**Background**

A glass processor moves single sheets from storage racks to a cutting table or conveyor. The sheets are too heavy and too large to guide by hand. It needs an overhead vacuum glass handling manipulator for one bay. The maker is a steel fabricator with a small machine shop. It builds about twelve of these a year, each to order for one customer's bay.

**Goals**

- Carry one sheet of up to 500 kg, from 2,000 x 1,600 mm to 4,200 x 2,500 mm and up to 19 mm thick, without changing parts.
- Take it from a rack that leans 5 degrees and has its foot 300 to 500 mm above the floor. Give it a quarter turn and lay it flat on a surface 400 to 900 mm high.
- Serve a rack and a table 3.5 m apart along the bay, and racks that stand crosswise at its two ends, 7 m apart. Reach 1.8 m across the bay.
- Complete a rack-to-table move in one minute.
- After any single failure in the vacuum supply, still grip clean, dry glass with twice the sheet's weight.
- Let no single fault in the lift drive drop the load. If the power fails, keep hold of the sheet and sound an alarm.

**Constraints**

- It stands on the concrete floor; the roof can carry nothing. The bay is 12.5 m wide and 7 m high, and the floor between racks and table stays clear.
- The supply is 400 V three-phase from a floor cabinet. There is no compressed air.
- It works indoors, in the dry, behind a fence, for two shifts a day.
- The maker's section and bar stock is 6 m long at most. Its milling machine is too small for any large welded frame.

## Design

**Where the sheet has to go**

The largest sheet weighs 4.2 x 2.5 x 0.019 m x 2,500 kg/m³ = 500 kg. It has to move along and across the bay, rise, turn about the vertical and tip from upright to flat. That makes five axes.

A slewing jib would need about 4 m of radius to reach both end racks. With some 1,570 kg hanging from it (my estimate for mast, yoke, frame and sheet), one foundation would take 1,570 x 9.81 x 4 = 62 kN·m, and its column would stand where the floor must stay clear. I choose a travelling bridge on two runways 10.4 m apart, each on two posts.

The load hangs beside a single girder. I estimate the handling unit at 1,500 kg, so 2,000 kg moves with a sheet. At mid-span that gives 19.6 kN x 10.4 m / 4 = 51 kN·m. A box of 406 x 152 x 9.5 mm has a section modulus of about 0.97 million mm³, so the stress is 53 MPa, plus the girder's own weight. The mast axis is 385 mm from the girder's centre, which twists it with 7.5 kN·m. The closed box takes that at 7 MPa; the same steel as an open section would see about 230 MPa. The girder is 10.6 m long and stock is 6 m. A 6 m middle would leave nothing of its bar for trimming, so the middle is 5.9 m and each end 2.35 m. The splices lie 2.25 m from the runways, where the moving load gives 36 MPa.

For the lift, a rope hoist leaves the sheet free to swing and turn. A telescopic mast saves height that I don't need: a rigid mast of 2,760 mm tops out at 6.0 m. It is a 229 mm square tube with a 7.9 mm wall. A hard travel stop at 4 m/s² with the mast fully down bends it with 1,065 kg x 4 x 2.9 m = 12 kN·m, or 25 MPa.

**Holding the glass**

The alarm point is -72 kPa. A 200 mm cup seals on about 190 mm, so it pulls π/4 x 0.19² x 72,000 = 2.04 kN, and at a friction of 0.5 it carries 1,020 N of upright glass. Twice the sheet's weight is 9.8 kN, which takes ten cups. One circuit of ten would lose everything in a single leak. I use two circuits of 17, each with its own pump, reservoir and valve. Either one alone holds 17 x 1,020 / 4,905 = 3.5 times the largest sheet.

Some sizes need that margin. A full-length, 19 mm sheet just under 2,380 mm high weighs 475 kg and leaves one row of arms bare, so the poorer circuit has only 11 cups on it. They hold 11 x 1,020 / 4,660 = 2.4 times its weight. With 160 mm cups, which carry 650 N each, the same happens just under 2,340 mm, and 11 of them would hold only 1.6 times.

Sixteen cups sit on eight outrigger arms and eighteen on four upright beams, alternating between the circuits. A touch valve shuts each cup that meets no glass. The smallest sheet, 152 kg, covers five cups of each circuit when gripped low on the frame, and five hold 3.4 times its weight. The cups have 25 mm of sprung travel. The glass sensors stand 115 mm from the nearest cup's axis, clear of its lip. Two frame tubes serve as the reservoirs, the release valves are open at rest, and a horn has its own battery.

**Five motions and what drives them**

*Lift.* The hanging load is 15.4 kN. A 10 N·m servo through 100:1 on a pinion of 50 mm pitch radius gives 18 kN at 90 % efficiency, and 150 mm/s needs 2,865 rpm. At the 22 kN peak the tooth load is 23.4 kN, against output bearings for 25 kN. A stop on the motor's own 15 N·m brake can put up to 15 x 100 / 0.05 / cos 20° = 32 kN on them for a moment, which the supplier has to confirm. A separate 1,200 N·m brake has a pinion and a rack of its own, and holds 24 kN whatever breaks in the drive.

*Travel.* The same motor through 20:1 on a 45 mm radius gives 4 kN, or 2 m/s² on 2,000 kg. Four blocks run on two size 45 rails, 330 mm apart. The hanging weight loads each with 19.6 x 0.29 / 0.33 / 2 = 8.6 kN, against 77 kN.

*Bridge.* Two 5.3 N·m servos through 25:1 on 160 mm wheels give 3 kN for about 4,000 kg. The driven wheels stand under the girder, where most of the weight is. The wheelbase is 1,400 mm, more than an eighth of the span. The left wheels are flanged and guide; the right ones are plain and float.

*Swivel.* Lying flat, the sheet's inertia is 500 x (4.2² + 2.5²) / 12 = 995 kg·m², and the frame adds about 700. Reaching 10 degrees/s in half a second takes 590 N·m; the drive gives 1,000. Two taper roller bearings about 300 mm apart carry the overhang.

*Tilt.* A cylinder on a 150 mm lever has only 106 mm left at the ends of a 90 degree swing, so 3 kN·m would need 28 kN and oil lines above the glass. I use a servo, a bevel gearbox and a 57:1 cycloidal reducer rated at 3,000 N·m. Upright, the sheet's centre is 290 mm from the axis: 1.4 kN·m, and about 1.9 with the frame. A 365 kg sheet gripped 500 mm off centre brings that to about 2.3 when it lies flat.

**Straight seats on frames that no mill can take**

At twelve a year, patterns and dies have no place here. Plates are laser-cut, tubes and bars are sawn, and covers, troughs and yoke straps are folded. Most load-carrying parts are S355; light and folded parts are mostly S235. Girder, carriage, mast, yoke and suction frame are welded in jigs, stress relieved and straightened. Rails, their blocks and the tilt reducer still need true faces, so strips, pads and lugs stand proud and have 0.5 mm ground off in one holding. The price is that every weldment must be straightened to within that 0.5 mm.

The 51 mm tilt brackets are flame-cut and fit the mill. Axles, spindle and bearing neck are turned and ground. Racks and pinions are module 5. The lift and travel gearboxes slide 2 mm each way in slots, where a jack screw sets the mesh. Felt pinions and a grease pump keep both drives' teeth and the rail blocks greased over two shifts.

I buy motors, gearboxes, rails, bearings, cups, pumps, buffers and cable chains.

**Getting power to the frame**

All three cable chains are one size, 160 x 70 mm with a 190 mm bend radius, which is 8.6 diameters of the thickest cable. One runs in a trough beside the left runway, one behind the girder and one hangs between carriage and mast. Four rollers 1 m apart carry the upper run behind the girder. From the mast, two conduits loop to the yoke with slack for the whole swivel. Electric pumps ride on the frame, so no air line is needed.

**Building and servicing it**

Runways go up first, then trucks and girder. The mast is fitted to the carriage on its blocks, and the carriage is bolted to the girder's blocks. Drives follow, each mesh set by its jack screw. The swivel is built on the bench so that its nut can be locked before the head closes over it; a sight hole shows the nut later. Yoke, tilt drive and frame come next, and cables last. The arms are bolted on, so a bent one can be replaced.

**Checking against the brief**

- 500 kg: met by the sums above. With the bridge's own weight the girder stays below 80 MPa, against a yield of 355, and a runway beam under a truck's 27 kN below 95, against 235. A load test must confirm it.
- Sheet sizes: met without changing parts. On some sizes a cup would sit across an edge; the sheet is then gripped off centre, as a branch valve shuts a whole arm or beam.
- Rack and table heights: met for the largest sheet, open for some lower ones. The tilt axis moves from 450 to 1,950 mm. The largest sheet on a 500 mm foot needs about 1,800, and a 400 mm table needs 700. At the top of the lift the largest sheet's lower edge still swings down to about 665 mm as it tips, so for a higher table it must be laid flat before it gets there. A sheet just under 1,830 or 2,380 mm high hangs 200 mm below the cups if the rack's foot leaves no room for a bare row. It then needs 1,935, which leaves 15 mm to lift it off, and swings down to 505. Unless the buyer's racks leave that room, the lift needs more upward stroke.
- Quarter turn and laying flat: met, with 97 degrees of swivel each way and 90 of tilt.
- Rack to table 3.5 m: met, 4.3 m. End racks 7 m: met, 8.4 m between glass faces. Across 1.8 m: met, 2.18 m.
- One minute: the moves add up to 36 s one after another; ramps and gripping are to be tested.
- Grip after one failure: met by the sums at a friction of 0.5. The largest and smallest sheets have 3.4 times their weight or more. The poorest case is a 19 mm sheet just under 2,380 mm high and just under 4,040 mm long, 457 kg, which leaves a row of arms and an end cup bare: the poorer circuit's ten cups hold 10 x 1,020 / 4,480 = 2.3 times. The friction is to be tested, and for that sheet the test must show at least 0.45.
- Lift fault: the second brake can hold the load; how soon it catches a falling one is to be tested. Power failure: grip and alarm are provided; the holding time is to be tested.
- Bay: met, 11.2 m wide and 6.0 m high, with the floor clear and nothing on the roof.
- Concrete floor: not shown. A hard travel stop puts up to 8 kN x 3.2 m = 26 kN·m on the left runway's feet; anchors and slab have to be worked out.
- 400 V supply and no compressed air: met.
- Two shifts: not shown. The lift teeth press on their C45 rack at about 800 MPa, so it must be hardened, which the model lacks. The girder welds' fatigue life has to be worked out, and wear tested.
- Stock length: met, as the longest piece, the middle girder, is 5.9 m and leaves 100 mm of its bar for trimming. Mill: met, as the large frames' seats are ground instead.

Three weak spots remain. Near a runway the frame must stand crosswise and within 30 degrees of upright. A single zone switch stops the travel otherwise; the risk assessment must settle whether one is enough. An upright frame can be driven into the floor, and only the controller prevents it. A cut-out that works without the controller must keep the lift from going below a height still to be worked out unless the frame is flat, and must block the tilt below that height. Tilt has a single gear train and brake; if the train breaks, or the brake fails with the power off, the frame swings flat, so people must stay outside the fence. But someone has to go in after a power failure, so tilt needs a second, spring-applied brake that acts on the frame itself and holds well over 2.3 kN·m.

**A frame that can swing down**

The model that follows has neither the second tilt brake nor the lift cut-out yet. Both have to be worked out, and both hold up its release.

design.py (build123d, millimetres) builds the pieces and their assembly, and ends with product, the parts list, where each made piece names the folder of its shop programs. Its other words: bodies: what moves as one, the first standing still; joins: how the copies of a body hold; joints: a tree, each at 0 in the pose drawn; stops: copies that meet at the end of a range; loops: pins that close a linkage; couples: gears, screws, belts and cables; springs: their two ends; cables: drawn only; order: each copy with the way it comes from, and how far; show: about six seconds of the product at work; stands: false if it is held, hung or bolted down; mounted: what a wall, door or bench holds; carries: the load of its use; yearly: how many are made in a year; spec: the ratings, loads, sizes and flows of such a product; drives: what moves each axis; tools: tool points with their payload; tolerances: datums, sizes and fits that matter, by piece. Part 1 of 6:

FILE: design.py
"""Overhead vacuum glass handling manipulator: bridge, travel, lift, swivel and tilt, with 34 sprung cups for a sheet of 500 kg."""
import math
from collections import defaultdict, namedtuple
from contextlib import contextmanager

from build123d import *


X, Y, Z = Vector(1, 0, 0), Vector(0, 1, 0), Vector(0, 0, 1)
UP = (Align.CENTER, Align.CENTER, Align.MIN)
BOTH = (-1, 1)

Tube = namedtuple("Tube", "w h wall length")  # corner radius: two walls
Bar = namedtuple("Bar", "w h length")
Fold = namedtuple("Fold", "path thick radius width")  # path: the corners of the sheet's middle line
Holes = namedtuple("Holes", "kind d spots depth along pitch")
Key = namedtuple("Key", "w h length shaft_depth hub_depth")
Motor = namedtuple("Motor", "side length bolts screw pilot shaft shaft_length")
Splines = namedtuple("Splines", "keys minor major w")
Planetary = namedtuple("Planetary", "nose spline shaft_length end_screw body length slots motor")  # slots: their way in the flange, in degrees from x
Strip = namedtuple("Strip", "w length bevel")  # bevel: of its ends, for a butt weld
Flanged = namedtuple("Flanged", "side bolts hole flange hub_d hub bore rim ring_from ring_to grub")
Buffer = namedtuple("Buffer", "d length stud stud_length")
Chain = namedtuple("Chain", "heading near far")  # the way it leaves the carriage or bridge, and its links before and after the bend
Holder = namedtuple("Holder", "bore length width height ears foot")
Case = namedtuple("Case", "w h depth fixings floor_holes glands earths", defaults=[[]])
Gland = namedtuple("Gland", "x side bore height", defaults=[56])  # side: 1 on the top wall, -1 below
Feeder = namedtuple("Feeder", "d across up")  # a cable, and its place in the conduit

COARSE = {3: 0.5, 4: 0.7, 5: 0.8, 6: 1, 8: 1.25, 10: 1.5, 12: 1.75, 14: 2, 16: 2}
CLEAR = {3: 3.4, 4: 4.5, 5: 5.5, 6: 6.6, 8: 9, 10: 11, 12: 13.5, 16: 17.5}
CAP_HEAD = {3: (5.5, 2.5), 4: (7, 3), 5: (8.5, 4), 6: (10, 5), 8: (13, 6), 10: (16, 8), 12: (18, 10), 14: (21, 12), 16: (24, 14)}  # ISO 4762: head, key
SUNK_HEAD = 13.44  # ISO 10642 M6
G18, G18_PITCH, G14, G14_PITCH = 9.73, 0.907, 13.16, 1.337  # ISO 228 pipe threads G1/8 and G1/4
DRILL_POINT = math.tan(math.radians(31))


def holes(kind, d, spots, depth, along=-Z, pitch=None):
    """kind: through, sunk (through and countersunk), blind, flat (a counterbore), reamed, tapped or tapped blind."""
    return Holes(kind, d, [tuple(p) for p in spots], depth, tuple(along), pitch or COARSE.get(d))


def grid(half_x, half_y, z=0, x=0, y=0):
    return [(x + i * half_x, y + j * half_y, z) for i in BOTH for j in BOTH]


def circle(d, count, z=0, start=0):
    return [(d / 2 * math.cos(a), d / 2 * math.sin(a), z) for a in (math.radians(start + 360 * k / count) for k in range(count))]


def steps(*lands, edge=1, inside=False):
    """The (radius, z) line of a turned piece from its lands (diameter, from, to), each proud corner chamfered."""
    sign, line = -1 if inside else 1, []
    for k, (d, a, b) in enumerate(lands):
        r = d / 2
        line += [(r - sign * edge, a), (r, a + edge)] if k == 0 or sign * (d - lands[k - 1][0]) > 0 else [(r, a)]
        line += [(r, b - edge), (r - sign * edge, b)] if k == len(lands) - 1 or sign * (d - lands[k + 1][0]) > 0 else [(r, b)]
    return line


def channel(web, leg, thick, radius, length, other_leg=None):
    """A folded channel of these outside sizes: the web lies on y = 0 and the legs point to +y."""
    half = (web - thick) / 2
    return Fold([(-half, leg), (-half, thick / 2), (half, thick / 2), (half, other_leg or leg)], thick, radius, length)


# Sheet, plate, bar and tube have the nearest inch stock sizes
T2, T3, T5, T6, T8, T10, T13, T16, T19, T51 = 1.52, 3.04, 4.76, 6.35, 7.94, 9.53, 12.7, 15.88, 19.05, 50.8
THIN_WALL = 3.175
SLIP, CUT_PLAY, PRESS = 0.05, 0.4, 0.07  # on a diameter: turned pilots, pilots in cut holes, press fits
# Girder, mast, carriage, yoke and frame are welded in jigs that hold their strips, pads and lugs in line, then stress relieved and straightened.
# All seats of one weldment are then machined in one holding, drilled, and left unpainted. No weldment fits the mill, so the seats are ground
SEAT_STOCK = 0.5
STRIP_T, PAD_T, LUG_T = (t - SEAT_STOCK for t in (T19, T10, T19))
SEAT_Y = T19 / 2 - STRIP_T  # a strip's seat looks toward -y; its ground edge at +x is the datum from which rail and rack are clocked

# ---- Drives
KEY_8 = Key(8, 7, 70, 4, 3.3)  # DIN 6885 A
SMALL_SPLINE, BIG_SPLINE = Splines(6, 26, 32, 6), Splines(8, 46, 54, 9)  # ISO 14, medium series, centred on the minor diameter; about 55 MPa on the flanks at peak torque
SPLINE_CORNER = 0.6
BIG_MOTOR, SMALL_MOTOR = Motor(142, 450, 58, 10, 110, 24, 50), Motor(110, 380, 42, 8, 80, 19, 40)
MOTOR_FLANGE, MOTOR_PILOT = 14, 3
POWER_PLUG_Z, ENCODER_PLUG_Z, PLUG_HEIGHT = -165, -390, 34
ANGLE_PLUG = (0, 72, -345)  # mouth of the small motor's hybrid plug
PINION_L, PINION_RECESS, WASHER_LAP = 60, 12, 6  # a washer in the recess and a screw in the shaft's end clamp each pinion to the shaft's collar
PINION_SHAFT = PINION_L - PINION_RECESS - 1
TRAVEL_GEAR = Planetary(28, SMALL_SPLINE, PINION_SHAFT, 10, 122, 230, 90, BIG_MOTOR)
LIFT_GEAR = Planetary(51, BIG_SPLINE, PINION_SHAFT, 12, 160, 220, 0, BIG_MOTOR)
SWIVEL_GEAR = Planetary(64, BIG_SPLINE, 58, None, 150, 200, None, SMALL_MOTOR)
SAFETY_BRAKE = LIFT_GEAR._replace(motor=None)  # holds the mast by a pinion and a rack of its own, whatever fails in the lift drive
GEAR_FLANGE, GEAR_FLANGE_T, GEAR_BOLTS, GEAR_PILOT, GEAR_PILOT_L = 170, 24, 72.5, 130, 22
MESH_SLIDE, JACK_HEIGHT, JACK_GAP, JACK_L = 2, 18, 16, 40  # a gearbox slides so far each way in its slots; a jack screw sets the backlash and backs it up
SLOT_WASHER_BORE, SLOT_WASHER_D, SLOT_WASHER_T = 13, 24, 2.5  # ISO 7089 M12, 300 HV: it bridges each slot under its screw's head
JACK_BLOCK = Bar(38.1, 38.1, 22)
JACK_BLOCK_HOLES = [holes("tapped", 10, [(JACK_HEIGHT - JACK_BLOCK.w / 2, 0, JACK_BLOCK.length)], JACK_BLOCK.length)]
BEVEL_SIDE, BEVEL_FOOT, BEVEL_INPUT, BEVEL_BOLTS, BEVEL_PILOT, BEVEL_BORE, BEVEL_HUB = 120, 85, 165, 34, 60, 30, 45
TRAVEL_RATIO, LIFT_RATIO, SWIVEL_RATIO, BEVEL_RATIO, CYCLO_RATIO = 20, 100, 200, 25, 57
MODULE, PRESSURE_ANGLE, BACKLASH, FACE_WIDTH = 5, 20, 0.25, 38
TOOTH_PITCH, HOB_TIP = math.pi * MODULE, 0.2 * MODULE
TRAVEL_TEETH, LIFT_TEETH, RACK_TEETH = 18, 20, 156
# Teeth, hub, spline and where the teeth begin: the lift's stand next to the gearbox's bearing, 70 from its flange
TRAVEL_PINION, LIFT_PINION = (TRAVEL_TEETH, 62, SMALL_SPLINE, PINION_L - FACE_WIDTH), (LIFT_TEETH, 80, BIG_SPLINE, 0)
FELT_TEETH, FELT_FROM, FELT_W, FELT_BORE, FELT_STUD = 17, 35, 32, 12, 14  # a felt pinion greases each drive pinion, and that its rack
RACK = Bar(44.45, 38.1, RACK_TEETH * TOOTH_PITCH)  # the teeth point to +x
RACK_LINE, RACK_HOLE_X = RACK.w / 2 - MODULE, -6
RACK_SPOTS = [RACK.length * (k + 0.5) / 10 for k in range(10)]
RACK_DOWELS, RACK_DOWEL_D, RACK_DOWEL_L = [RACK.length * k / 10 for k in (1, 9)], 10, 50
RACK_HOLES = [holes("through", CLEAR[10], [(RACK_HOLE_X, -RACK.h / 2, z) for z in RACK_SPOTS], RACK.h, Y),
              holes("reamed", RACK_DOWEL_D, [(RACK_HOLE_X, -RACK.h / 2, z) for z in RACK_DOWELS], RACK.h + 3, Y)]
RAIL_W, RAIL_H, RAIL_PITCH, RAIL_END, RAIL_SEAT = 45, 38, 105, 20, 21  # ISO 12090 profile rail, size 45
BLOCK_W, BLOCK_H, BLOCK_L, BLOCK_GAP, BLOCK_BOLTS, BLOCK_THREAD = 86, 60, 139, 9.5, 30, 17
BLOCK_PAD_HOLES = [holes("through", CLEAR[10], grid(BLOCK_BOLTS, BLOCK_BOLTS, PAD_T), PAD_T)]
TRAVEL_RAIL_HOLES, LIFT_RAIL_HOLES = 94, 26
UCF208, UCF212 = Flanged(130, 51, 16, 15, 100, 36, 40, 53, 2, 51.2, 8), Flanged(175, 71.5, 19, 20, 136, 48, 60, 75.6, 3.6, 68.7, 10)
CARRIAGE_BUFFER, BRIDGE_BUFFER, LIFT_BUFFER, HEAD_BUFFER = Buffer(160, 150, 12, 12), Buffer(125, 125, 12, 12), Buffer(80, 30, 12, 16), Buffer(63, 30, 10, 16)
BIG_HOLDER, SMALL_HOLDER = Holder(55, 90, 76, 100, 48, 12), Holder(17, 50, 30, 44, 24, 8)


def rack_seat_holes(x, start=0):
    return [holes("tapped", 10, [(x, SEAT_Y, start + z) for z in RACK_SPOTS], STRIP_T, Y), holes("reamed", RACK_DOWEL_D, [(x, SEAT_Y, start + z) for z in RACK_DOWELS], T19 + 1, Y)]


def felt_spot(x, z, teeth, angle):
    """Where a felt pinion stands, in line with a tooth of its drive pinion."""
    reach = MODULE * (teeth + FELT_TEETH) / 2
    return x + reach * math.cos(math.radians(angle)), z + reach * math.sin(math.radians(angle))


# ---- Mast; it and the carriage have their origin on the mast's axis, level with the middle of the girder
GIRDER_Z = 3670
MAST, MAST_FOOT = Tube(228.6, 228.6, T8, 2760), -1050
MAST_FACE = MAST.w / 2
LIFT_RAIL_X, LIFT_RAIL_FROM, LIFT_STRIP_FROM = 65, MAST_FOOT + 30, MAST_FOOT + 10
LIFT_PINION_Z, LIFT_RACK_X, LIFT_STRIP_X = 615, 138, 92
LIFT_PINION_X = LIFT_RACK_X + RACK_LINE + MODULE * LIFT_TEETH / 2
LIFT_RACK_Z = LIFT_PINION_Z - 94 * TOOTH_PITCH
LIFT_RAIL_SPOTS = [LIFT_RAIL_FROM - LIFT_STRIP_FROM + RAIL_END + k * RAIL_PITCH for k in range(LIFT_RAIL_HOLES)]
# Left and right strip, each under a rail and a rack. Drills run out in the tube's wall behind any strip, where they are not drawn
LIFT_STRIP = Strip(114.3, 2715, 0)
LIFT_STRIP_HOLES, LIFT_RACK_STRIP_HOLES = ([holes("tapped", 12, [(s * (LIFT_STRIP_X - LIFT_RAIL_X), SEAT_Y, z) for z in LIFT_RAIL_SPOTS], STRIP_T, Y),
                                            *rack_seat_holes(s * (LIFT_STRIP_X - LIFT_RACK_X - RACK_HOLE_X), LIFT_RACK_Z - LIFT_STRIP_FROM)] for s in BOTH)
LIFT_BASE = MAST_FACE + STRIP_T
PLATE_FRONT = LIFT_BASE + BLOCK_H + PAD_T
PLATE_BACK = PLATE_FRONT + T19
STRIKER = Bar(76.2, 63.5, 40)  # with the plate's edge it gives a lift buffer a full face: 3 MPa under the hanging load
LIFT_BUFFER_Y = (PLATE_FRONT - STRIKER.h + PLATE_BACK) / 2
MAST_END_HOLES = [holes("tapped", LIFT_BUFFER.stud, [(0, LIFT_BUFFER_Y, T19)], T19)]
TONGUE_W, TONGUE_L = 190, LIFT_BUFFER_Y + LIFT_BUFFER.d / 2
LIFT_CAM, TRAVEL_CAM = Bar(T19, T13, 220), Bar(T19, T8, 2200)  # they pass 3 to 4 mm from inductive switches
END_CAM = TRAVEL_CAM._replace(length=LIFT_CAM.length)
SHORT_CAM_SPOTS, TRAVEL_CAM_SPOTS = (30, 190), (50, 750, 1450, 2150)
LIFT_CAM_HOLES, TRAVEL_CAM_HOLES, END_CAM_HOLES = ([holes("sunk", CLEAR[6], [(0, -cam.h / 2, z) for z in spots], cam.h, Y)]
                                                   for cam, spots in ((LIFT_CAM, SHORT_CAM_SPOTS), (TRAVEL_CAM, TRAVEL_CAM_SPOTS), (END_CAM, SHORT_CAM_SPOTS)))
LIFT_CAMS = [(-33, -725), (-80, 985)]  # y and lower end
MAST_BOX_Z, MAST_ENTRY_Z, MAST_CABLE_X, MAST_EXIT = -885, (1450, 1510, 1570), (-35, 0, 35), 40
MAST_BOX = Case(130, 170, 100, [(-35, -40), (35, -40)], [(x, MAST_EXIT) for x in MAST_CABLE_X], [Gland(x, -1, 17) for x in MAST_CABLE_X] + [Gland(x, -1, 9, 16) for x in (10, 35)])
CABLE_HOLE, GLAND_THREAD, GLAND_BORE, FINE = 24, 25, 17, 1.5
MAST_HOLES = [holes("through", CABLE_HOLE, [(x, -MAST_FACE, MAST_BOX_Z + MAST_EXIT - MAST_FOOT) for x in MAST_CABLE_X], T8, Y),
              holes("tapped", GLAND_THREAD, [(x, -MAST_FACE, z - MAST_FOOT) for x, z in zip(MAST_CABLE_X, MAST_ENTRY_Z)], T8, Y, FINE),
              holes("tapped", 6, [(x, -MAST_FACE, MAST_BOX_Z + y - MAST_FOOT) for x, y in MAST_BOX.fixings], T8, Y),
              holes("tapped", 6, [(MAST_FACE, y, low + z - MAST_FOOT) for y, low in LIFT_CAMS for z in SHORT_CAM_SPOTS], T8, -X)]

# ---- Cable chains
LINK_PITCH, LINK_H, LINK_W, LINK_BEND, LINK_PLATE, LINK_PIN, LINK_BOLTS = 100, 70, 160, 30, 6, 20, 55
LIFT_CHAIN, TRAVEL_CHAIN, BRIDGE_CHAIN = Chain(-90, 6, 14), Chain(0, 29, 15), Chain(0, 12, 7)
CHAIN_X, CHAIN_Y, CHAIN_TOP, CHAIN_BRACKET_BOLTS = 173, -320, 506, 35


def chain_headings(chain, rolled=0):
    """The heading of each link when its axis has moved by that many double pitches."""
    return [chain.heading - min(max(LINK_BEND * (k + rolled), 0), 180) for k in range(1 - chain.near, 180 // LINK_BEND + chain.far)]


def chain_pins(chain, first):
    pins = [Vector(first)]
    for heading in chain_headings(chain):
        pins.append(pins[-1] + (X * math.cos(math.radians(heading)) + Z * math.sin(math.radians(heading))) * LINK_PITCH)
    return pins


CHAIN_PINS = chain_pins(LIFT_CHAIN, (CHAIN_X, CHAIN_Y, CHAIN_TOP))
CHAIN_END_X = CHAIN_PINS[-1].X - LINK_H / 2
CHAIN_BRACKET = Fold([(60, -MAST_FACE - T10 / 2), (CHAIN_END_X - T10 / 2, -MAST_FACE - T10 / 2), (CHAIN_END_X - T10 / 2, CHAIN_Y - LINK_W / 2)], T10, 15, 120)
CHAIN_BRACKET_HOLES = [holes("tapped", 6, [(CHAIN_END_X, CHAIN_Y + s * LINK_BOLTS, CHAIN_BRACKET_BOLTS) for s in BOTH], T10, -X)]

# ---- Girder
# Three lengths, spliced 2.25 m from each runway by V butt welds that go through into a backing ring: 51 MPa there, with a range of 36. The strips bridge the splices
GIRDER, GIRDER_MID, WELD_BEVEL, ROOT_FACE = Tube(406.4, 152.4, T10, 5900), 1400, 30, 1.5  # the bar is 6 m, less trimming
END_GIRDER = GIRDER._replace(length=2350)
GIRDER_HALF = GIRDER.length / 2 + END_GIRDER.length
GIRDER_FROM, SPLICES = GIRDER_MID - GIRDER_HALF, [GIRDER_MID + s * GIRDER.length / 2 for s in BOTH]
BEVEL_RUN = (GIRDER.wall - ROOT_FACE) * math.tan(math.radians(WELD_BEVEL))
RAIL_BASE = PLATE_BACK + PAD_T + BLOCK_H
GIRDER_FACE = RAIL_BASE + STRIP_T
GIRDER_Y, GIRDER_LOW = GIRDER_FACE + GIRDER.h / 2, -GIRDER.w / 2
TRAVEL_RAIL_Z, TRAVEL_RACK_Z, TRAVEL_PINION_X, TRAVEL = 165, 97, 470, 8000
TRAVEL_PINION_Z = TRAVEL_RACK_Z - RACK_LINE - MODULE * TRAVEL_TEETH / 2
TRAVEL_RACKS = [TRAVEL_PINION_X - 253 * TOOTH_PITCH + k * RACK.length for k in range(4)]
RAIL_STRIP = Strip(63.5, RAIL_PITCH * TRAVEL_RAIL_HOLES / 2, WELD_BEVEL)
RACK_STRIP, RACK_STRIP_RISE = Strip(38.1, RACK.length, WELD_BEVEL), 9
RAIL_STRIP_HOLES = [holes("tapped", 12, [(0, SEAT_Y, (k + 0.5) * RAIL_PITCH) for k in range(TRAVEL_RAIL_HOLES // 2)], STRIP_T, Y)]
RACK_STRIP_HOLES = rack_seat_holes(RACK_HOLE_X + RACK_STRIP_RISE)
# Three switches on the carriage (x, z). The zone switch is made at each side from 580 mm before the sheet can reach a runway, and stops the travel unless the frame
# stands crosswise and within 30 degrees of upright, where it then holds swivel and tilt; the station switch marks the laying-down place; the end switch cuts the drive before either buffer
ZONE_SWITCH, STATION_SWITCH, END_SWITCH, END_WARNING, ZONE_FROM = (-300, 15), (300, -30), (300, 58), 80, 2420
TRAVEL_SWITCHES = [STATION_SWITCH, END_SWITCH, ZONE_SWITCH]


def cam_pair(switch, cam, reach):
    """Left end and height of the two cams that a switch meets so far from the middle of the travel."""
    return [(GIRDER_MID + switch[0] + s * reach - cam.length * (s < 0), switch[1]) for s in BOTH]


def girder_holes(start, tube):
    spots = [(x + spot - start, z) for _, cams, screws in GIRDER_CAMS for x, z in cams for spot in screws]
    return [holes("tapped", 6, [(-z, -tube.h / 2, x) for x, z in spots if 0 < x < tube.length], tube.wall, Y)]


GIRDER_CAMS = [("Travel cam", cam_pair(ZONE_SWITCH, TRAVEL_CAM, ZONE_FROM) + [(1410, STATION_SWITCH[1])], TRAVEL_CAM_SPOTS),
               ("End cam", cam_pair(END_SWITCH, END_CAM, TRAVEL / 2 - END_WARNING), SHORT_CAM_SPOTS)]
LEFT_GIRDER_HOLES, RIGHT_GIRDER_HOLES = girder_holes(GIRDER_FROM, END_GIRDER), girder_holes(SPLICES[1], END_GIRDER)
MIDDLE_GIRDER_HOLES = girder_holes(SPLICES[0], GIRDER) + [holes("through", 50, [(-40, -GIRDER.h / 2, 3600)], T10, Y)]  # vent
TRAVEL_STOP = [(GIRDER_FACE, -120), (GIRDER_FACE, 185), (200, 255), (80, 255), (80, 90), (250, -120)]
TRAVEL_GUSSET = [(0, 110), (20, 110), (110, GIRDER_FACE - 20), (110, GIRDER_FACE), (15, GIRDER_FACE), (0, GIRDER_FACE - 15)]
TROUGH_ARM, TROUGH_ARM_FROM, TROUGH_ARMS = Tube(50.8, 50.8, THIN_WALL, 400), 380, [-3250 + 680 * k for k in range(15)]
TROUGH, TROUGH_Y, TROUGH_HOLDER = channel(250, 110, T3, 4, 2600), 645, 300
TROUGH_FLOOR = GIRDER_LOW + T3
MOTOR_LANE, SIDE_LANES, MOTOR_HOLDER, TOW_X = 62, (96, 112), 420, 730  # the right truck's leads pass the chain in the side lanes
# To the carriage: a screened cable each for swivel and travel, the signal cable, and one each for lift and tilt. Outside the conduit they fan out side by side
SIGNAL_FEEDER, FEEDER_FAN = Feeder(22, 0, 13), 3
FEEDERS = [Feeder(14, 16, -1), Feeder(15, 8, -14), SIGNAL_FEEDER, Feeder(15, -8, -14), Feeder(14, -16, -1)]
TOW_Z = TROUGH_FLOOR + LINK_H / 2 + LINK_PITCH / math.tan(math.radians(LINK_BEND / 2))
TOW_PINS = chain_pins(TRAVEL_CHAIN, (TOW_X - LINK_PITCH / 2, TROUGH_Y, TOW_Z))
TROUGH_BOLTS = [(s * BIG_HOLDER.ears, T3, TROUGH_HOLDER) for s in BOTH] + [(k * MOTOR_LANE + s * SMALL_HOLDER.ears, T3, MOTOR_HOLDER) for k in BOTH for s in BOTH]
TROUGH_CHAIN_SEAT = (TOW_PINS[-1].X + LINK_PITCH / 2 - GIRDER_FROM) % TROUGH.width
TROUGH_BOLTS += [(s * LINK_BOLTS, T3, TROUGH_CHAIN_SEAT) for s in BOTH]
# Rollers behind the girder carry the travel chain's upper run wherever its bend never comes. The end link passes just over them, and the forks' cheeks guide the chain
ROLLER_D, ROLLER_WALL, ROLLER_SPAN, ROLLER_TUBE, ROLLER_SHAFT, ROLLER_GAP = 50, 1.5, 200, 190, 12, 3
ROLLERS, ROLLER_Z = [2200, 1200, 200, -790], TOW_Z - LINK_H / 2 - ROLLER_GAP - ROLLER_D / 2
ROLLER_THREADS = [holes("tapped", 8, [(0, 0, s * ROLLER_SPAN / 2)], 16, Z * -s) for s in BOTH]
ROLLER_FORK, ROLLER_HEIGHT = channel(ROLLER_SPAN + 2 * T6, 110, T6, 8, 80), 52
ROLLER_ARM = TROUGH_ARM._replace(length=280)

# ---- End trucks and runways
RUNWAY_X = (GIRDER_MID - 5200, GIRDER_MID + 5200)
WHEEL_Y, WHEELBASE = 500, 1400  # the driven wheel, and from it to the idle one: a single-girder bridge wants an eighth of its span or more
TRUCK_L, TRUCK_W, TRUCK_GAP, TRUCK_ABOVE, TRUCK_BELOW = WHEELBASE + 240, 240, 110, 98, 72
TRUCK_Y = WHEEL_Y - WHEELBASE / 2
TRUCK_FACE = TRUCK_GAP / 2 + T16
GIRDER_FOOT_L, FOOT_BOLTS = 300, (96, 118)
AXLE_Z = GIRDER_Z + GIRDER_LOW - T13 - T19 - TRUCK_ABOVE
TRUCK_SIDE_HOLES = [holes("tapped", 14, [p for s in BOTH for p in grid(UCF208.bolts, UCF208.bolts, T16, s * WHEELBASE / 2)], T16)]
TRUCK_EARTH_Y, POSITION_SENSOR_X, POSITION_SENSOR_L, POSITION_SENSOR_NOSE = 180, 92, 40, 10  # the nose stays behind a buffer that is squeezed solid
HOOK_Y, HOOK_X, HOOK_TOE, HOOK_GAP, HOOK_BOLTS = -600, 142, 55, 4, (80, 50)  # hooks reach under the runway beam, so no wheel can lift by its flange's height
TRUCK_TOP_HOLES = [holes("tapped", 16, grid(*FOOT_BOLTS, T19, y=GIRDER_Y), T19), holes("tapped", 12, grid(*HOOK_BOLTS, T19, y=HOOK_Y), T19), holes("tapped", 6, [(0, TRUCK_EARTH_Y, T19)], T19)]
TRUCK_END_HOLES = [holes("tapped", 12, [(0, 0, T13)], T13), holes("tapped", 18, [(s * POSITION_SENSOR_X, 0, T13) for s in BOTH], T13, pitch=1)]
# The left truck's flanged wheels guide the bridge; the right truck's are plain, and float 17 mm each way on their rail
WHEEL_D, WHEEL_RIM, WHEEL_W, WHEEL_TREAD, WHEEL_FLARE, WHEEL_BORE = 160, 184, 86, 54, 2, 45
WHEEL_OUT, FLOAT_WHEEL_OUT = (steps((d, -WHEEL_W / 2, WHEEL_W / 2)) for d in (WHEEL_RIM, WHEEL_D))
WHEEL_IN = steps((WHEEL_BORE, -WHEEL_W / 2, WHEEL_W / 2), inside=True)
AXLE_LANDS = [(UCF208.bore - 0.02, -125, -WHEEL_W / 2), (WHEEL_BORE + PRESS, -WHEEL_W / 2, WHEEL_W / 2), (54, WHEEL_W / 2, 51), (UCF208.bore - 0.02, 51, 125)]
TORQUE_BOSS_D, TORQUE_BOSS_L, TORQUE_REACH, BUSH_D, BUSH_L, BEVEL_NOSE = 44.45, 61, 180, 40, 25, 4  # the gearbox rides on the axle, and a rubber bush takes its torque
TORQUE_ARM_Z = TRUCK_FACE + TORQUE_BOSS_L + (BUSH_L - T19) / 2
HOLLOW_FROM, HOLLOW_TO = TORQUE_ARM_Z + T19 - BEVEL_NOSE, TORQUE_ARM_Z + T19 + BEVEL_SIDE + BEVEL_NOSE
DRIVE_LANDS = AXLE_LANDS[:-1] + [(*AXLE_LANDS[-1][:2], HOLLOW_FROM), (BEVEL_BORE - 0.02, HOLLOW_FROM, HOLLOW_TO - 1)]
IDLE_AXLE, DRIVE_AXLE, AXLE_KEY_Z = steps(*AXLE_LANDS), steps(*DRIVE_LANDS), 200
DRIVE_AXLE_HOLES = [holes("tapped blind", 10, [(0, 0, DRIVE_LANDS[-1][2])], 24)]
TORQUE_BOSS_HOLES = [holes("tapped blind", 16, [(0, 0, TORQUE_BOSS_L)], 30)]
TORQUE_ARM_HOLES = [holes("through", CLEAR[10], grid(BEVEL_BOLTS, BEVEL_BOLTS, T19), T19)]
RUNWAY_BEAM, RUNWAY_END = Tube(203.2, 152.4, T10, 4100), 900
CRANE_RAIL, CRANE_RAIL_EDGE = Bar(50.8, 25.4, RUNWAY_BEAM.length), 3
RUNWAY_TOP = AXLE_Z - WHEEL_D / 2 - CRANE_RAIL.h
HOOK_TOP, HOOK_LOW = TRUCK_ABOVE + T19 + T10 / 2, RUNWAY_TOP - RUNWAY_BEAM.h - HOOK_GAP - T10 / 2 - AXLE_Z
HOOK = Fold([(HOOK_TOE, HOOK_TOP), (HOOK_X, HOOK_TOP), (HOOK_X, HOOK_LOW), (HOOK_TOE, HOOK_LOW)], T10, 15, 200)
POST, POST_INSET = Tube(203.2, 203.2, T6, RUNWAY_TOP - RUNWAY_BEAM.h - T19), 120
POST_GAP = RUNWAY_BEAM.length - 2 * POST_INSET - POST.h
BRACE_ANGLE, BRACE_LOW = 36, 150
BRACE = Tube(76.2, 76.2, T5, POST_GAP / math.cos(math.radians(BRACE_ANGLE)))
BASE_PLATE, BASE_ANCHORS, RUNWAY_STOP_W, RUNWAY_STOP_H = 400, 160, 250, 325

# ---- Bridge feed: the cables rise in clamps beside the left runway's post, and a chain in a trough outside that runway takes them to an arm on the girder's end
FEED_OUT, FEED_Y, FEED_Z = 400, 350, GIRDER_Z + TROUGH_FLOOR + BIG_HOLDER.height / 2  # the chain's first pin, level with the conduit
FEED_X, FEED_PINS = RUNWAY_X[0] - FEED_OUT, chain_pins(BRIDGE_CHAIN, (0, 0, 0))
FEED_FLOOR, FEED_TROUGH_FROM = FEED_PINS[-1].Z - LINK_H / 2, FEED_PINS[-1].X + LINK_PITCH / 2 - TROUGH_CHAIN_SEAT
# Side by side from the outside in: the right truck's sensor lead and motor cable, the feeders, and the left truck's motor cable and sensor lead
TRUCK_CABLE_D, TRUCK_LEAD_D, FEED_LANES, SENSOR_LEAD_X = 14, 5, (20.5, 37, 52.5, 63.5), 158
FEED_CABLES = list(zip([TRUCK_LEAD_D, TRUCK_CABLE_D, *[feeder.d for feeder in FEEDERS], TRUCK_CABLE_D, TRUCK_LEAD_D], [-lane for lane in FEED_LANES[::-1]] + [0, *FEED_LANES]))
FEED_CLAMP, TOW_CLAMP_Y = Holder(None, 30, 146, 56, MOTOR_LANE + SMALL_HOLDER.ears, 10), FEED_Y + 60
FEED_EDGE, GIRDER_END = FEED_X - FEED_CLAMP.ears - 19, GIRDER_FROM - T6
TOW_ARM = [(GIRDER_END, 325), (GIRDER_END, 430), (FEED_EDGE, 430), (FEED_EDGE, 275), (FEED_X + 100, 275)]
TOW_ARM_HOLES = [holes("tapped", 6, [(FEED_X + s * half, y, T10) for half, y in ((LINK_BOLTS, FEED_Y - LINK_PITCH / 2), (FEED_CLAMP.ears, TOW_CLAMP_Y)) for s in BOTH], T10)]
CLAMP_ARMS, CLAMP_ARM_W = (2350, 2950), 50
CLAMP_ARM = [(x, s * CLAMP_ARM_W / 2) for x, s in ((FEED_EDGE, -1), (RUNWAY_X[0] - POST.w / 2, -1), (RUNWAY_X[0] - POST.w / 2, 1), (FEED_EDGE, 1))]
CLAMP_ARM_HOLES = [holes("tapped", 6, [(FEED_X + s * FEED_CLAMP.ears, 0, T10) for s in BOTH], T10)]
# A hanger leaves the runway beam's underside between the toes of the truck's hooks, and passes under the outer hook
HANGERS, HANGER_ROOT, HANGER_DROP, HANGER_KNEE = [300 - 1100 * k for k in range(3)], 70, 35, 200
HANGER_SEAT, HANGER_TIP = FEED_Z + FEED_FLOOR - T3 - (RUNWAY_TOP - RUNWAY_BEAM.h), FEED_OUT + 135
HANGER = [(HANGER_ROOT / 2, 0), (-HANGER_ROOT / 2, 0), (-HANGER_ROOT / 2, -HANGER_DROP), (-HANGER_KNEE, -HANGER_DROP), (-HANGER_KNEE - 65, HANGER_SEAT), (-HANGER_TIP, HANGER_SEAT),
          (-HANGER_TIP, HANGER_SEAT - 30), (-HANGER_KNEE - 30, -HANGER_DROP - HANGER_ROOT), (HANGER_ROOT / 2, -HANGER_DROP - HANGER_ROOT)]

# ---- Carriage
CARRIAGE_HALF, CARRIAGE_LOW, CARRIAGE_CORNER, DECK_Z, TOWER_Z, TOWER_X, STEP_X, STEP_Z = 790, -420, -260, 290, 780, 450, 660, 605
TRAVEL_BLOCKS, LIFT_BLOCK_Z = [(i * 690, j * TRAVEL_RAIL_Z) for j in BOTH for i in BOTH], (-300, 660)
LIFT_BLOCKS, TOWER_LEFT = [(s * LIFT_RAIL_X, z) for s in BOTH for z in LIFT_BLOCK_Z], -345
TRAVEL_FELT_ANGLE, LIFT_FELT_ANGLE = 210, 18
TRAVEL_FELT, LIFT_FELT = felt_spot(TRAVEL_PINION_X, TRAVEL_PINION_Z, TRAVEL_TEETH, TRAVEL_FELT_ANGLE), felt_spot(LIFT_PINION_X, LIFT_PINION_Z, LIFT_TEETH, LIFT_FELT_ANGLE)
CHEEK_X, CHEEK_FRONT, RIB_Z = 225, -200, -80
CHEEK = [(PLATE_FRONT, -408), (-10, -370), (-122, -50), (CHEEK_FRONT, 75)]
CHEEK_WINDOWS = [(58, -128, 100), (129, -252, 26), (129, -322, 26)]
LIFT_SWITCHES = [(LIFT_CAMS[0][0], 60), (LIFT_CAMS[1][0], 120)]
GREASE_Y, GREASE_HOLE, LIFT_GREASE_Z, TRAVEL_GREASE_Z = 180, 20, 315, 240  # ways for the grease pipes
CROSSING_Y, ZONE_LEAD_Z = PLATE_FRONT - 9, 365  # pipes and the zone switch's lead cross behind the lift racks
RIGHT_CHEEK_HOLES = [holes("tapped", 18, [(*p, T13) for p in LIFT_SWITCHES], T13, pitch=1), holes("through", GREASE_HOLE, [(GREASE_Y, z, T13) for z in (LIFT_GREASE_Z, ZONE_LEAD_Z)], T13)]
LOWER_RIB_HOLES = [holes("tapped", 10, [(TRAVEL_PINION_X, PLATE_FRONT - JACK_HEIGHT, T13)], T13)]  # for the travel gearbox's jack screw
RIB_HOLE = (320, 110)
BUFFER_Y, BUFFER_Z = 168, 180
CARRIAGE_END = [(165, CARRIAGE_CORNER), (236, CARRIAGE_CORNER), (236, DECK_Z), (95, DECK_Z), (95, 110), (165, 50)]
CARRIAGE_END_HOLES = [holes("tapped", 12, [(BUFFER_Y, BUFFER_Z, T13)], T13)]
CHAIN_ARM, CHAIN_ARM_LOW = Tube(50.8, 127, T6, 650), 405
CHAIN_ARM_X, CHAIN_ARM_Z = CHAIN_X + LINK_H / 2 + CHAIN_ARM.w / 2, CHAIN_ARM_LOW + CHAIN_ARM.h / 2
CHAIN_ARM_HOLES = [holes("tapped", 6, [(-CHAIN_ARM.w / 2, CHAIN_TOP - LINK_PITCH / 2 - CHAIN_ARM_Z, PLATE_FRONT - CHAIN_Y + s * LINK_BOLTS) for s in BOTH], CHAIN_ARM.wall, X)]
DUCT_PLATE_X, ARM_TOP = 240, CHAIN_ARM_LOW + CHAIN_ARM.h
DUCT_PLATE = [(-445, ARM_TOP), (40, ARM_TOP), (40, 720), (-280, 720), (-445, 670)]
CHAIN_DUCT, CHAIN_DUCT_FROM, CHAIN_DUCT_Z, CHAIN_DUCT_SCREWS = channel(100, 72, T2, 2, 430), -245, 735, [(-210, 703), (10, 703)]
DUCT_PLATE_HOLES = [holes("tapped", 6, [(*p, T6) for p in CHAIN_DUCT_SCREWS], T6)]
CARRIAGE_BOX_AT = (562, 455)
CARRIAGE_GLANDS = [Gland(x, 1, 17) for x in (-66, -22, 22, 66)] + [Gland(x, 1, d, 110) for x, d in ((-60, 17), (-31, 7))]
CARRIAGE_GLANDS += [Gland(x, 1, feeder.d + 1, height) for feeder, (x, height) in zip(FEEDERS, ((-4, 89), (-4, 122), (62, 110), (28, 89), (28, 122)))]
CARRIAGE_BOX = Case(190, 280, 140, [(0, -60), (0, 60)], [(-62, 80), (-62, -105), (0, 105)], CARRIAGE_GLANDS, [(0, -105)])
SIDE_GLAND_Z, SIDE_GLANDS_Y = 440, (275, 335)  # for the grease pump and the beacon
DISTRIBUTOR_AT, PLATE_HOLDER_AT = (595, 355), (350, 460)
PLATE_GLANDS = [(CARRIAGE_BOX_AT[0] + x, CARRIAGE_BOX_AT[1] + y) for x, y in CARRIAGE_BOX.floor_holes]
GEAR_SEATS = [(TRAVEL_GEAR, TRAVEL_PINION_X, TRAVEL_PINION_Z), (LIFT_GEAR, LIFT_PINION_X, LIFT_PINION_Z), (SAFETY_BRAKE, -LIFT_PINION_X, LIFT_PINION_Z)]
CARRIAGE_PLATE_HOLES = [
    holes("through", CLEAR[10], [p for x, z in TRAVEL_BLOCKS + LIFT_BLOCKS for p in grid(BLOCK_BOLTS, BLOCK_BOLTS, T19, x, z)], T19),
    holes("tapped", 12, [p for _, x, z in GEAR_SEATS for p in grid(GEAR_BOLTS, GEAR_BOLTS, T19, x, z)], T19),
    holes("tapped", 10, [(*TRAVEL_FELT, T19), (*LIFT_FELT, T19)], T19),
    holes("tapped", 18, [(*p, T19) for p in TRAVEL_SWITCHES], T19, pitch=1),
    holes("through", GREASE_HOLE, [(DISTRIBUTOR_AT[0], TRAVEL_GREASE_Z, T19)], T19),
    holes("tapped", GLAND_THREAD, [(*p, T19) for p in PLATE_GLANDS], T19, pitch=FINE),
    holes("tapped", 6, [(CARRIAGE_BOX_AT[0] + x, CARRIAGE_BOX_AT[1] + y, T19) for x, y in CARRIAGE_BOX.fixings + CARRIAGE_BOX.earths] + [(DISTRIBUTOR_AT[0] + s * 48, DISTRIBUTOR_AT[1], T19) for s in BOTH]
          + [(PLATE_HOLDER_AT[0] + s * SMALL_HOLDER.ears, PLATE_HOLDER_AT[1], T19) for s in BOTH], T19)]
HOOD_LEFT, HOOD_LIP, HOOD_GAP, HOOD_TOP = TOWER_LEFT, 40, 2, TOWER_Z - 10  # the lift buffer lands on the plate, above the hood
HOOD = Fold([(HOOD_LEFT - HOOD_LIP, DECK_Z + T3 / 2), (HOOD_LEFT, DECK_Z + T3 / 2), (HOOD_LEFT, HOOD_TOP - T3 / 2), (TOWER_X - 30, HOOD_TOP - T3 / 2),
             (TOWER_X - 30, DECK_Z + T3 / 2), (TOWER_X - 30 + HOOD_LIP, DECK_Z + T3 / 2)], T3, 5, 300)
HOOD_BACK = PLATE_BACK + HOOD_GAP + HOOD.width
HOOD_SCREWS = [(x, z) for x in (HOOD.path[0][0] + 14, HOOD.path[-1][0] - 14) for z in (25, 125)]
GREASE_PUMP_AT, BEACON_AT = (715, 275), (770, 365)
TOW_BLOCK = Bar(38.1, 127, DECK_Z - T10 - TOW_Z - LINK_H / 2)
TOW_BLOCK_HOLES = [holes("tapped blind", 6, [(0, s * LINK_BOLTS, 0) for s in BOTH], 14, Z)]
GREASE_PUMP_BOLTS = [(38, s * 38) for s in BOTH]
DECK_LEFT = HOOD_LEFT - HOOD_LIP - 5
DECK = [(DECK_LEFT, PLATE_BACK), (CARRIAGE_HALF, PLATE_BACK), (CARRIAGE_HALF, 715), (670, 715), (500, 540), (DECK_LEFT, 540)]
DECK_HOLES = [holes("tapped", 6, [(x, HOOD_BACK - z, T10) for x, z in HOOD_SCREWS]
                    + [(GREASE_PUMP_AT[0] + x, GREASE_PUMP_AT[1] + y, T10) for x, y in GREASE_PUMP_BOLTS], T10), holes("tapped", 12, [(*BEACON_AT, T10)], T10)]

# ---- Swivel; heights from the tilt axis
TILT_Z, SWIVEL_POSE, LEAN = 1350, -3, 17
YOKE_FLOOR, YOKE_LOW, YOKE_TOP, YOKE_EAVE, YOKE_IN, YOKE_OUT, LUG_X, STRAP_W = -87, -145, 183, 125, 230, 305, 472, 152
HUB_TOP, HUB_D, HUB_RECESS, HUB_BOLTS, HUB_PILOT = -57, 138, 18, 92, 50
HUB_OUT = steps((HUB_D, YOKE_LOW, YOKE_FLOOR), (168, YOKE_FLOOR, HUB_TOP))
HUB_IN = steps((122, YOKE_LOW, YOKE_LOW + HUB_RECESS), (HUB_PILOT, YOKE_LOW + HUB_RECESS, HUB_TOP), inside=True)
DOWEL_D, DOWEL_L, DOWEL_AT = 12, 30, (0, HUB_BOLTS / 2 + 10, HUB_TOP)
YOKE_HUB_HOLES = [holes("through", CLEAR[16], circle(HUB_BOLTS, 6, HUB_TOP), HUB_TOP - YOKE_LOW - HUB_RECESS), holes("reamed", DOWEL_D, [DOWEL_AT], 17)]
TAPER_BORE, TAPER_OD, TAPER_T, TAPER_CONE, TAPER_CUP = 80, 140, 28.25, 26, 22  # ISO 355 bearing 30216
CONE_PRESS, CONE_SLIDE, CUP_PRESS = 0.02, 0.02, 0.03  # lower cone m6, upper cone g6, cups N7
SEAL_BORE, SEAL_OD, SEAL_W = 140, 170, 15  # it passes over the lower cone
LOCK_NUT_D, LOCK_NUT_H, TAB_WASHER_T, TAB_WAY = 105, 15, 1.75, Key(11, 8, 40, 4, 0)  # ISO 2982 nut KM16 and washer MB16
# The neck ends under the nut, which is drawn tight against the spacer with a hook spanner and locked before the neck's head goes on
NECK_D, NECK_BORE, NECK_LOW, NECK_SPLIT, NECK_TOP, NECK_BOLTS, LOWER_CONE_Z, UPPER_CUP_Z = 188, 127, 34, 378, 440, 164, 52, 350
NECK_OUT = steps((NECK_D, NECK_LOW, NECK_SPLIT))
NECK_SEATS = [(TAPER_OD - CUP_PRESS, LOWER_CONE_Z, LOWER_CONE_Z + TAPER_T), (TAPER_OD - CUP_PRESS, UPPER_CUP_Z, NECK_SPLIT)]
NECK_IN = steps((SEAL_OD, NECK_LOW, LOWER_CONE_Z), NECK_SEATS[0], (NECK_BORE, LOWER_CONE_Z + TAPER_T, UPPER_CUP_Z), NECK_SEATS[1], inside=True)
# Grease nipple M8x1, DIN 71412 A
GREASE_NIPPLE_D = 8  # thread, major diameter
GREASE_NIPPLE_DEEP = 5.5  # length of the thread
GREASE_NIPPLE_AF = 9  # hexagon, across flats
GREASE_NIPPLE_BODY = 3  # height of the hexagon
GREASE_NIPPLE_ANGLE = 0  # the head's lean from the thread's axis
GREASE_NIPPLE_Z = 3  # height at which the head's axis leaves the thread's
GREASE_NIPPLE_OUT = 0  # along the head's axis to its foot
GREASE_NIPPLE_HEAD = 6.5  # diameter of the head's bead, which the coupler grips
NECK_WALL, NIPPLE_WAY = (NECK_D - NECK_BORE) / 2, X.rotate(Axis.Z, 135)
NIPPLES = [NIPPLE_WAY * (NECK_D / 2) + Z * z for z in (95, 390)]  # one above each bearing
LOWER_GREASE_WAY, UPPER_GREASE_WAY = ([holes("through", 7, [spot], NECK_WALL + 1, -NIPPLE_WAY), holes("tapped", GREASE_NIPPLE_D, [spot], 8, -NIPPLE_WAY, 1)] for spot in NIPPLES)
NECK_HOLES = [holes("tapped blind", 12, circle(NECK_BOLTS, 8, NECK_SPLIT, 22.5), 30), *LOWER_GREASE_WAY]
NECK_HEAD_OUT = steps((TAPER_OD - CUP_PRESS - SLIP, NECK_SPLIT - 4, NECK_SPLIT), (NECK_D, NECK_SPLIT, NECK_TOP))
NECK_HEAD_IN = steps((GEAR_PILOT, NECK_SPLIT - 4, NECK_TOP - 9), (TAPER_OD, NECK_TOP - 9, NECK_TOP), inside=True)
NECK_HEAD_HOLES = [holes("through", CLEAR[12], circle(NECK_BOLTS, 8, NECK_TOP, 22.5), NECK_TOP - NECK_SPLIT), *UPPER_GREASE_WAY]
SIGHT_HOLE = holes("flat", 40, [(0, -NECK_D / 2, 404)], NECK_WALL + 4, Y)  # the nut and its tab are inspected through it
SPACER_LOW, SPACER_TOP = LOWER_CONE_Z + TAPER_CONE, UPPER_CUP_Z + TAPER_T - TAPER_CONE  # ground to suit its pair of bearings, for no end play
SPACER_RIM = (NECK_BORE - 2, 340, 347)  # keeps the grease in the upper bearing
SPACER_OUT = steps((94, SPACER_LOW, SPACER_RIM[1]), SPACER_RIM, (94, SPACER_RIM[2], SPACER_TOP))
SPACER_IN = steps((TAPER_BORE + 0.2, SPACER_LOW, SPACER_TOP), inside=True)
SPINDLE_TOP, SPINDLE_THREAD, SPINDLE_PITCH, SPINDLE_SOCKET, SPINDLE_SPLINE, TAB_WAY_Z = 398, 378, 2, 70, 58, 392
SPINDLE_LANDS = [(HUB_PILOT - SLIP, HUB_TOP - 6, HUB_TOP), (184, HUB_TOP, 28), (SEAL_BORE, 28, 48), (95, 48, LOWER_CONE_Z),
                 (TAPER_BORE + CONE_PRESS, LOWER_CONE_Z, 90), (TAPER_BORE - CONE_SLIDE, 335, SPINDLE_TOP)]
SWIVEL_DOG, SWIVEL_DOG_LOW, SWIVEL_BUFFER_Z = Bar(76.2, 50.8, 190), -80, -50  # on the neck; it meets a buffer on the yoke at each end of the swivel
SWIVEL_DOG_R = (NECK_D + SWIVEL_DOG.h) / 2
SWIVEL_STOP_HOLES = [holes("tapped", HEAD_BUFFER.stud, [(0, 0, T19)], T19)]
(LOWER_SEAT_D, _, WAIST_FROM), (UPPER_SEAT_D, WAIST_TO, _) = SPINDLE_LANDS[-2:]
SPINDLE_WAIST = [(LOWER_SEAT_D / 2, WAIST_FROM), (TAPER_BORE / 2 - 1, WAIST_FROM + 4), (TAPER_BORE / 2 - 1, WAIST_TO - 4), (UPPER_SEAT_D / 2, WAIST_TO)]
SPINDLE_OUT = steps(*SPINDLE_LANDS[:-1])[:-2] + SPINDLE_WAIST + steps(SPINDLE_LANDS[-1])[-2:]
SPINDLE_RELIEF = (TAPER_BORE - 3, SPINDLE_THREAD - 4, SPINDLE_THREAD)
SPLINE_RUN_OUT = 6  # a groove under the blind spline, where the slotting tool's chips break off
SPLINE_RELIEF = (BIG_SPLINE.major + 1, SPINDLE_TOP - SPINDLE_SPLINE - SPLINE_RUN_OUT, SPINDLE_TOP - SPINDLE_SPLINE)
SPINDLE_HOLES = [holes("tapped blind", 16, circle(HUB_BOLTS, 6, HUB_TOP), 35, Z), holes("reamed", DOWEL_D, [DOWEL_AT], 17, Z)]
COLLAR_D, COLLAR_TOP, COLLAR_SINK = 310, 465, 13
COLLAR_OUT = steps((TAPER_OD - SLIP, NECK_TOP - 8, NECK_TOP), (COLLAR_D, NECK_TOP, COLLAR_TOP))
COLLAR_IN = steps((GEAR_PILOT, NECK_TOP - 8, COLLAR_TOP), inside=True)
COLLAR_BOLTS = [p[:2] for start in (-20, 20) for p in circle(274, 4, 0, start)]
COLLAR_HOLES = [holes("through", CLEAR[12], circle(NECK_BOLTS, 8, COLLAR_TOP, 22.5), COLLAR_TOP - NECK_TOP), holes("flat", 20, circle(NECK_BOLTS, 8, COLLAR_TOP, 22.5), COLLAR_SINK),
                holes("tapped", 12, grid(GEAR_BOLTS, GEAR_BOLTS, COLLAR_TOP) + [(*p, COLLAR_TOP) for p in COLLAR_BOLTS], COLLAR_TOP - NECK_TOP),
                holes("through", CLEAR[6], circle(NECK_BOLTS, 4, COLLAR_TOP), COLLAR_TOP - NECK_TOP)]  # the last hold it on the mill
HOUSING_W, HOUSING_LOW, HOUSING_MOUTH = 204, TILT_Z + COLLAR_TOP + T13, 182
HOUSING = channel(HOUSING_W, HOUSING_W / 2, T6, 13, GIRDER_Z + MAST_FOOT - T19 - HOUSING_LOW)  # two folded halves

FRONT_WINDOWS, REAR_WINDOWS = [(140, 72, 160), (340, 72, 125)], [(530, 110, 160)]  # middle, width, height
HOUSING_GLAND_Z, HOUSING_HOLDER_Z, HOUSING_EARTH_Z = 620, 640, 410
HOUSING_SIDE_HOLES = [holes("tapped", 6, [(s * HOUSING_W / 2, HOUSING_W / 2 - BIG_HOLDER.ears, HOUSING_HOLDER_Z)], T6, X * -s) for s in BOTH]
FRONT_HOUSING_HOLES = HOUSING_SIDE_HOLES + [holes("tapped", GLAND_THREAD, [(0, 0, HOUSING_GLAND_Z)], T6, Y, FINE)]
REAR_HOUSING_HOLES = HOUSING_SIDE_HOLES + [holes("tapped", 6, [(0, 0, HOUSING_EARTH_Z)], T6, Y)]

# ---- Yoke and tilt
YOKE_BEND, YOKE_KNEE, YOKE_HAUNCH = 13, 50, 60
MITRE = T6 / 2 * math.tan(math.radians(22.5))


def mirrored(half):
    return [(-x, y) for x, y in reversed(half)] + half


YOKE_INSIDE = mirrored([(YOKE_IN, YOKE_FLOOR), (YOKE_IN, YOKE_TOP), (LUG_X, YOKE_TOP)])
YOKE_OUTSIDE = mirrored([(YOKE_OUT - YOKE_KNEE, YOKE_LOW), (YOKE_OUT, YOKE_LOW + YOKE_KNEE), (YOKE_OUT, YOKE_EAVE - YOKE_HAUNCH), (YOKE_OUT + YOKE_HAUNCH, YOKE_EAVE), (LUG_X, YOKE_EAVE)])
INNER_STRAP = Fold(mirrored([(x + dx, y - T6 / 2) for (x, y), dx in zip(YOKE_INSIDE[3:], (T6 / 2, T6 / 2, 0))]), T6, YOKE_BEND, STRAP_W)
OUTER_STRAP = Fold(mirrored([(x - dx, y + dy) for (x, y), (dx, dy) in zip(YOKE_OUTSIDE[5:], ((MITRE, T6 / 2), (T6 / 2, MITRE), (T6 / 2, MITRE), (MITRE, T6 / 2), (0, T6 / 2)))]), T6, YOKE_BEND, STRAP_W)
LUG_FACE, LUG_W, LUG_LOW, YOKE_FACE = LUG_X + LUG_T, 184, -95, STRAP_W / 2 + T10
BRACKET_X, BRACKET_BACK, BRACKET_LOW, BRACKET_BOLTS, BRACKET_BORE, BRACKET_SINK = 430, -20, -360, (-195, -265, -335), 50, 21
DRIVE_HEAD, IDLE_HEAD, BRACKET_FILLET = 200, 170, 15
BRACKET_FACE = BRACKET_X + T51 / 2
# Upright, a horn on the drive bracket meets a buffer behind the yoke; flat, the idle bracket's leg meets one before it
TILT_LEVER, TILT_HORN_W, TILT_STOP_LOW = 150, 60, HEAD_BUFFER.length - BRACKET_BACK
TILT_STOP_IN, TILT_STOP_OUT = (TILT_LEVER + s * HEAD_BUFFER.d / 2 for s in BOTH)
TILT_STOP = [(YOKE_FACE, YOKE_EAVE + 2), (TILT_STOP_IN, TILT_STOP_LOW), (TILT_STOP_OUT, TILT_STOP_LOW), (TILT_STOP_OUT, 85), (TILT_STOP_IN, YOKE_TOP - 2), (YOKE_FACE, YOKE_TOP - 2)]
TILT_STOP_HOLES = [holes("tapped blind", HEAD_BUFFER.stud, [(TILT_LEVER, TILT_STOP_LOW, T51 / 2)], 20, Y)]
CYCLO_D, CYCLO_L, CYCLO_PILOT, CYCLO_BOLTS, CYCLO_OUTPUT, CYCLO_MOUTH, OUTPUT_BOLTS, OUTPUT_SEAT = 290, 72, 230, 260, 204, 150, 115, -45
OUTPUT_FACE = LUG_FACE - BRACKET_FACE
BELL_L, BELL_BOLTS, BELL_FLANGE, BELL_FLOOR = 240, 176, 14, 57
BELL_OUT = steps((140, 0, BELL_L - BELL_FLANGE), (200, BELL_L - BELL_FLANGE, BELL_L), (CYCLO_MOUTH - SLIP, BELL_L, BELL_L + 5))
BELL_IN = steps((BEVEL_PILOT, 0, BELL_FLOOR), (120, BELL_FLOOR, BELL_L + 5), inside=True)
BELL_SCREWS = [p[:2] for start in (-20, 0, 20) for p in circle(BELL_BOLTS, 2, 0, start)]  # beside the gearbox, where a driver passes
TILT_BELL_HOLES = [holes("through", CLEAR[10], grid(BEVEL_BOLTS, BEVEL_BOLTS), BELL_FLOOR, Z), holes("through", CLEAR[8], [(*p, BELL_L) for p in BELL_SCREWS], BELL_FLANGE)]
LUG_TOP_HOLES = holes("tapped blind", 6, [(s * BIG_HOLDER.ears, YOKE_TOP, LUG_T / 2) for s in BOTH], 14, -Y)
LUG_EARTH_Y = 74
# The reducer's threads are cut from the lug's outer face. Two of their drills run out in the end of the outer strap, where they are not drawn
DRIVE_LUG_HOLES = [holes("tapped", 12, circle(CYCLO_BOLTS, 12, 0, 15), LUG_T, Z), LUG_TOP_HOLES, holes("tapped blind", 6, [(LUG_EARTH_Y, YOKE_TOP, LUG_T / 2)], 14, -Y)]
BEARING_LUG_HOLES = [holes("tapped", 16, grid(UCF212.bolts, UCF212.bolts, LUG_T), LUG_T), LUG_TOP_HOLES]
TILT_PIN_LANDS = [(BRACKET_BORE + PRESS, -50, 0), (UCF212.bore - 0.02, 0, 104)]
TILT_PIN = steps(*TILT_PIN_LANDS)
STAND_H = 250
STAND = Fold([(25, T6 / 2), (-45, T6 / 2), (-45, STAND_H - T6 / 2), (-150, STAND_H - T6 / 2)], T6, 8, 120)
STAND_HOLDER_X = -104
CONDUIT_STAND_HOLES = [holes("tapped", 6, [(STAND_HOLDER_X, STAND_H, STAND.width / 2 + s * BIG_HOLDER.ears) for s in BOTH], T6, -Y)]

# ---- Suction frame; its origin is on the tilt axis, y points to the glass and z up the frame
FRAME_TUBE, FRAME_Y, UPRIGHT_X = 63.5, 115, 1100
FRAME_BACK, FRAME_FRONT, RAIL_HALF = FRAME_Y - FRAME_TUBE / 2, FRAME_Y + FRAME_TUBE / 2, UPRIGHT_X - FRAME_TUBE / 2
UPRIGHT = Tube(FRAME_TUBE, FRAME_TUBE, T6, 2400 - 2 * T3)
CROSS_RAIL, SHORT_RAIL, RESERVOIR = (Tube(FRAME_TUBE, FRAME_TUBE, T5, length) for length in (2 * RAIL_HALF, 795, 1280))
UPPER_RAIL_Z, VACUUM_RAIL_Z, LOWER_RAIL_Z, SHORT_RAIL_Z, RESERVOIR_FROM = -185, -330, -828, 758, -700
RESERVOIR_Z = VACUUM_RAIL_Z - FRAME_TUBE
ARM_ROWS, ARM_CUPS, ARM_BOLTS, ARM_ROOT_H = (-1115, -255, 205, 1065), (1360, 1920), 60, 156
ARM_FROM = UPRIGHT_X + FRAME_TUBE / 2 + T13 + T10
ARM_PAD_HOLES = [holes("tapped", 12, [(s * ARM_BOLTS, 0, T13) for s in BOTH], T13)]
TAPPED_PAD_D, TAPPED_PAD_T = 22, T6  # gives an M6 its thread length on a thin tube
TAPPED_PAD_HOLES = [holes("tapped", 6, [(0, 0, TAPPED_PAD_T)], TAPPED_PAD_T)]
ARM = Tube(76.2, 38.1, THIN_WALL, 2000 - ARM_FROM - T3)
BEAM, BEAM_FROM, INNER_BEAM_X, OUTER_BEAM_X = Tube(88.9, 50.8, THIN_WALL, 2304), -1172, 330, 780
INNER_CUPS, OUTER_CUPS = (-1115, -255, 515, 1065), (-1115, -255, 205, 515, 1065)
BEAMS = [(s * x, cups) for x, cups in ((INNER_BEAM_X, INNER_CUPS), (OUTER_BEAM_X, OUTER_CUPS)) for s in BOTH]
PAD_W, PAD_H, BRACKET_SEAT, BRACKET_DOWEL_Z = 70, 200, FRAME_BACK - LUG_T, -230
# A bracket pad is tapped before it is welded on, as its lowest thread lies on the vacuum rail, whose wall must stay tight
BRACKET_PAD_HOLES = [holes("tapped", 16, [(0, z - BRACKET_BOLTS[1], LUG_T) for z in BRACKET_BOLTS], LUG_T), holes("reamed", DOWEL_D, [(0, BRACKET_DOWEL_Z - BRACKET_BOLTS[1], LUG_T)], LUG_T + 3)]
BRACKET_DOWEL = holes("reamed", DOWEL_D, [(BRACKET_SEAT, BRACKET_DOWEL_Z, T51 / 2)], 17, -X)
FIXTURE_HOLES = holes("through", CLEAR[6], [(22, z, T51) for z in (-135, -300)], T51)  # they hold a bracket on the mill
IDLE_BRACKET_HOLES = [holes(kind, d, [(BRACKET_BACK, z, T51 / 2) for z in BRACKET_BOLTS], depth, X) for kind, d, depth in (("through", CLEAR[16], BRACKET_SEAT - BRACKET_BACK), ("flat", 26, BRACKET_SINK))]
DRIVE_BRACKET_HOLES = IDLE_BRACKET_HOLES + [holes("tapped", 16, circle(OUTPUT_BOLTS, 8), T51, Z)]
GUIDE_THREAD, GUIDE_THREAD_L, GUIDE_SHANK, GUIDE_BARREL, GUIDE_BORE = 24, 29, 64, 31, 15.875
SLEEVE_D, SLEEVE_WALL, SLEEVE_HOLE = 31.75, 3.6, 32  # welded in, so that a guide's nut clamps solid steel
GUIDE_FROM = FRAME_Y + ARM.h / 2 - GUIDE_SHANK
GUIDE_L = FRAME_FRONT + GUIDE_SHANK - GUIDE_FROM  # turned end for end, one guide suits arms and beams
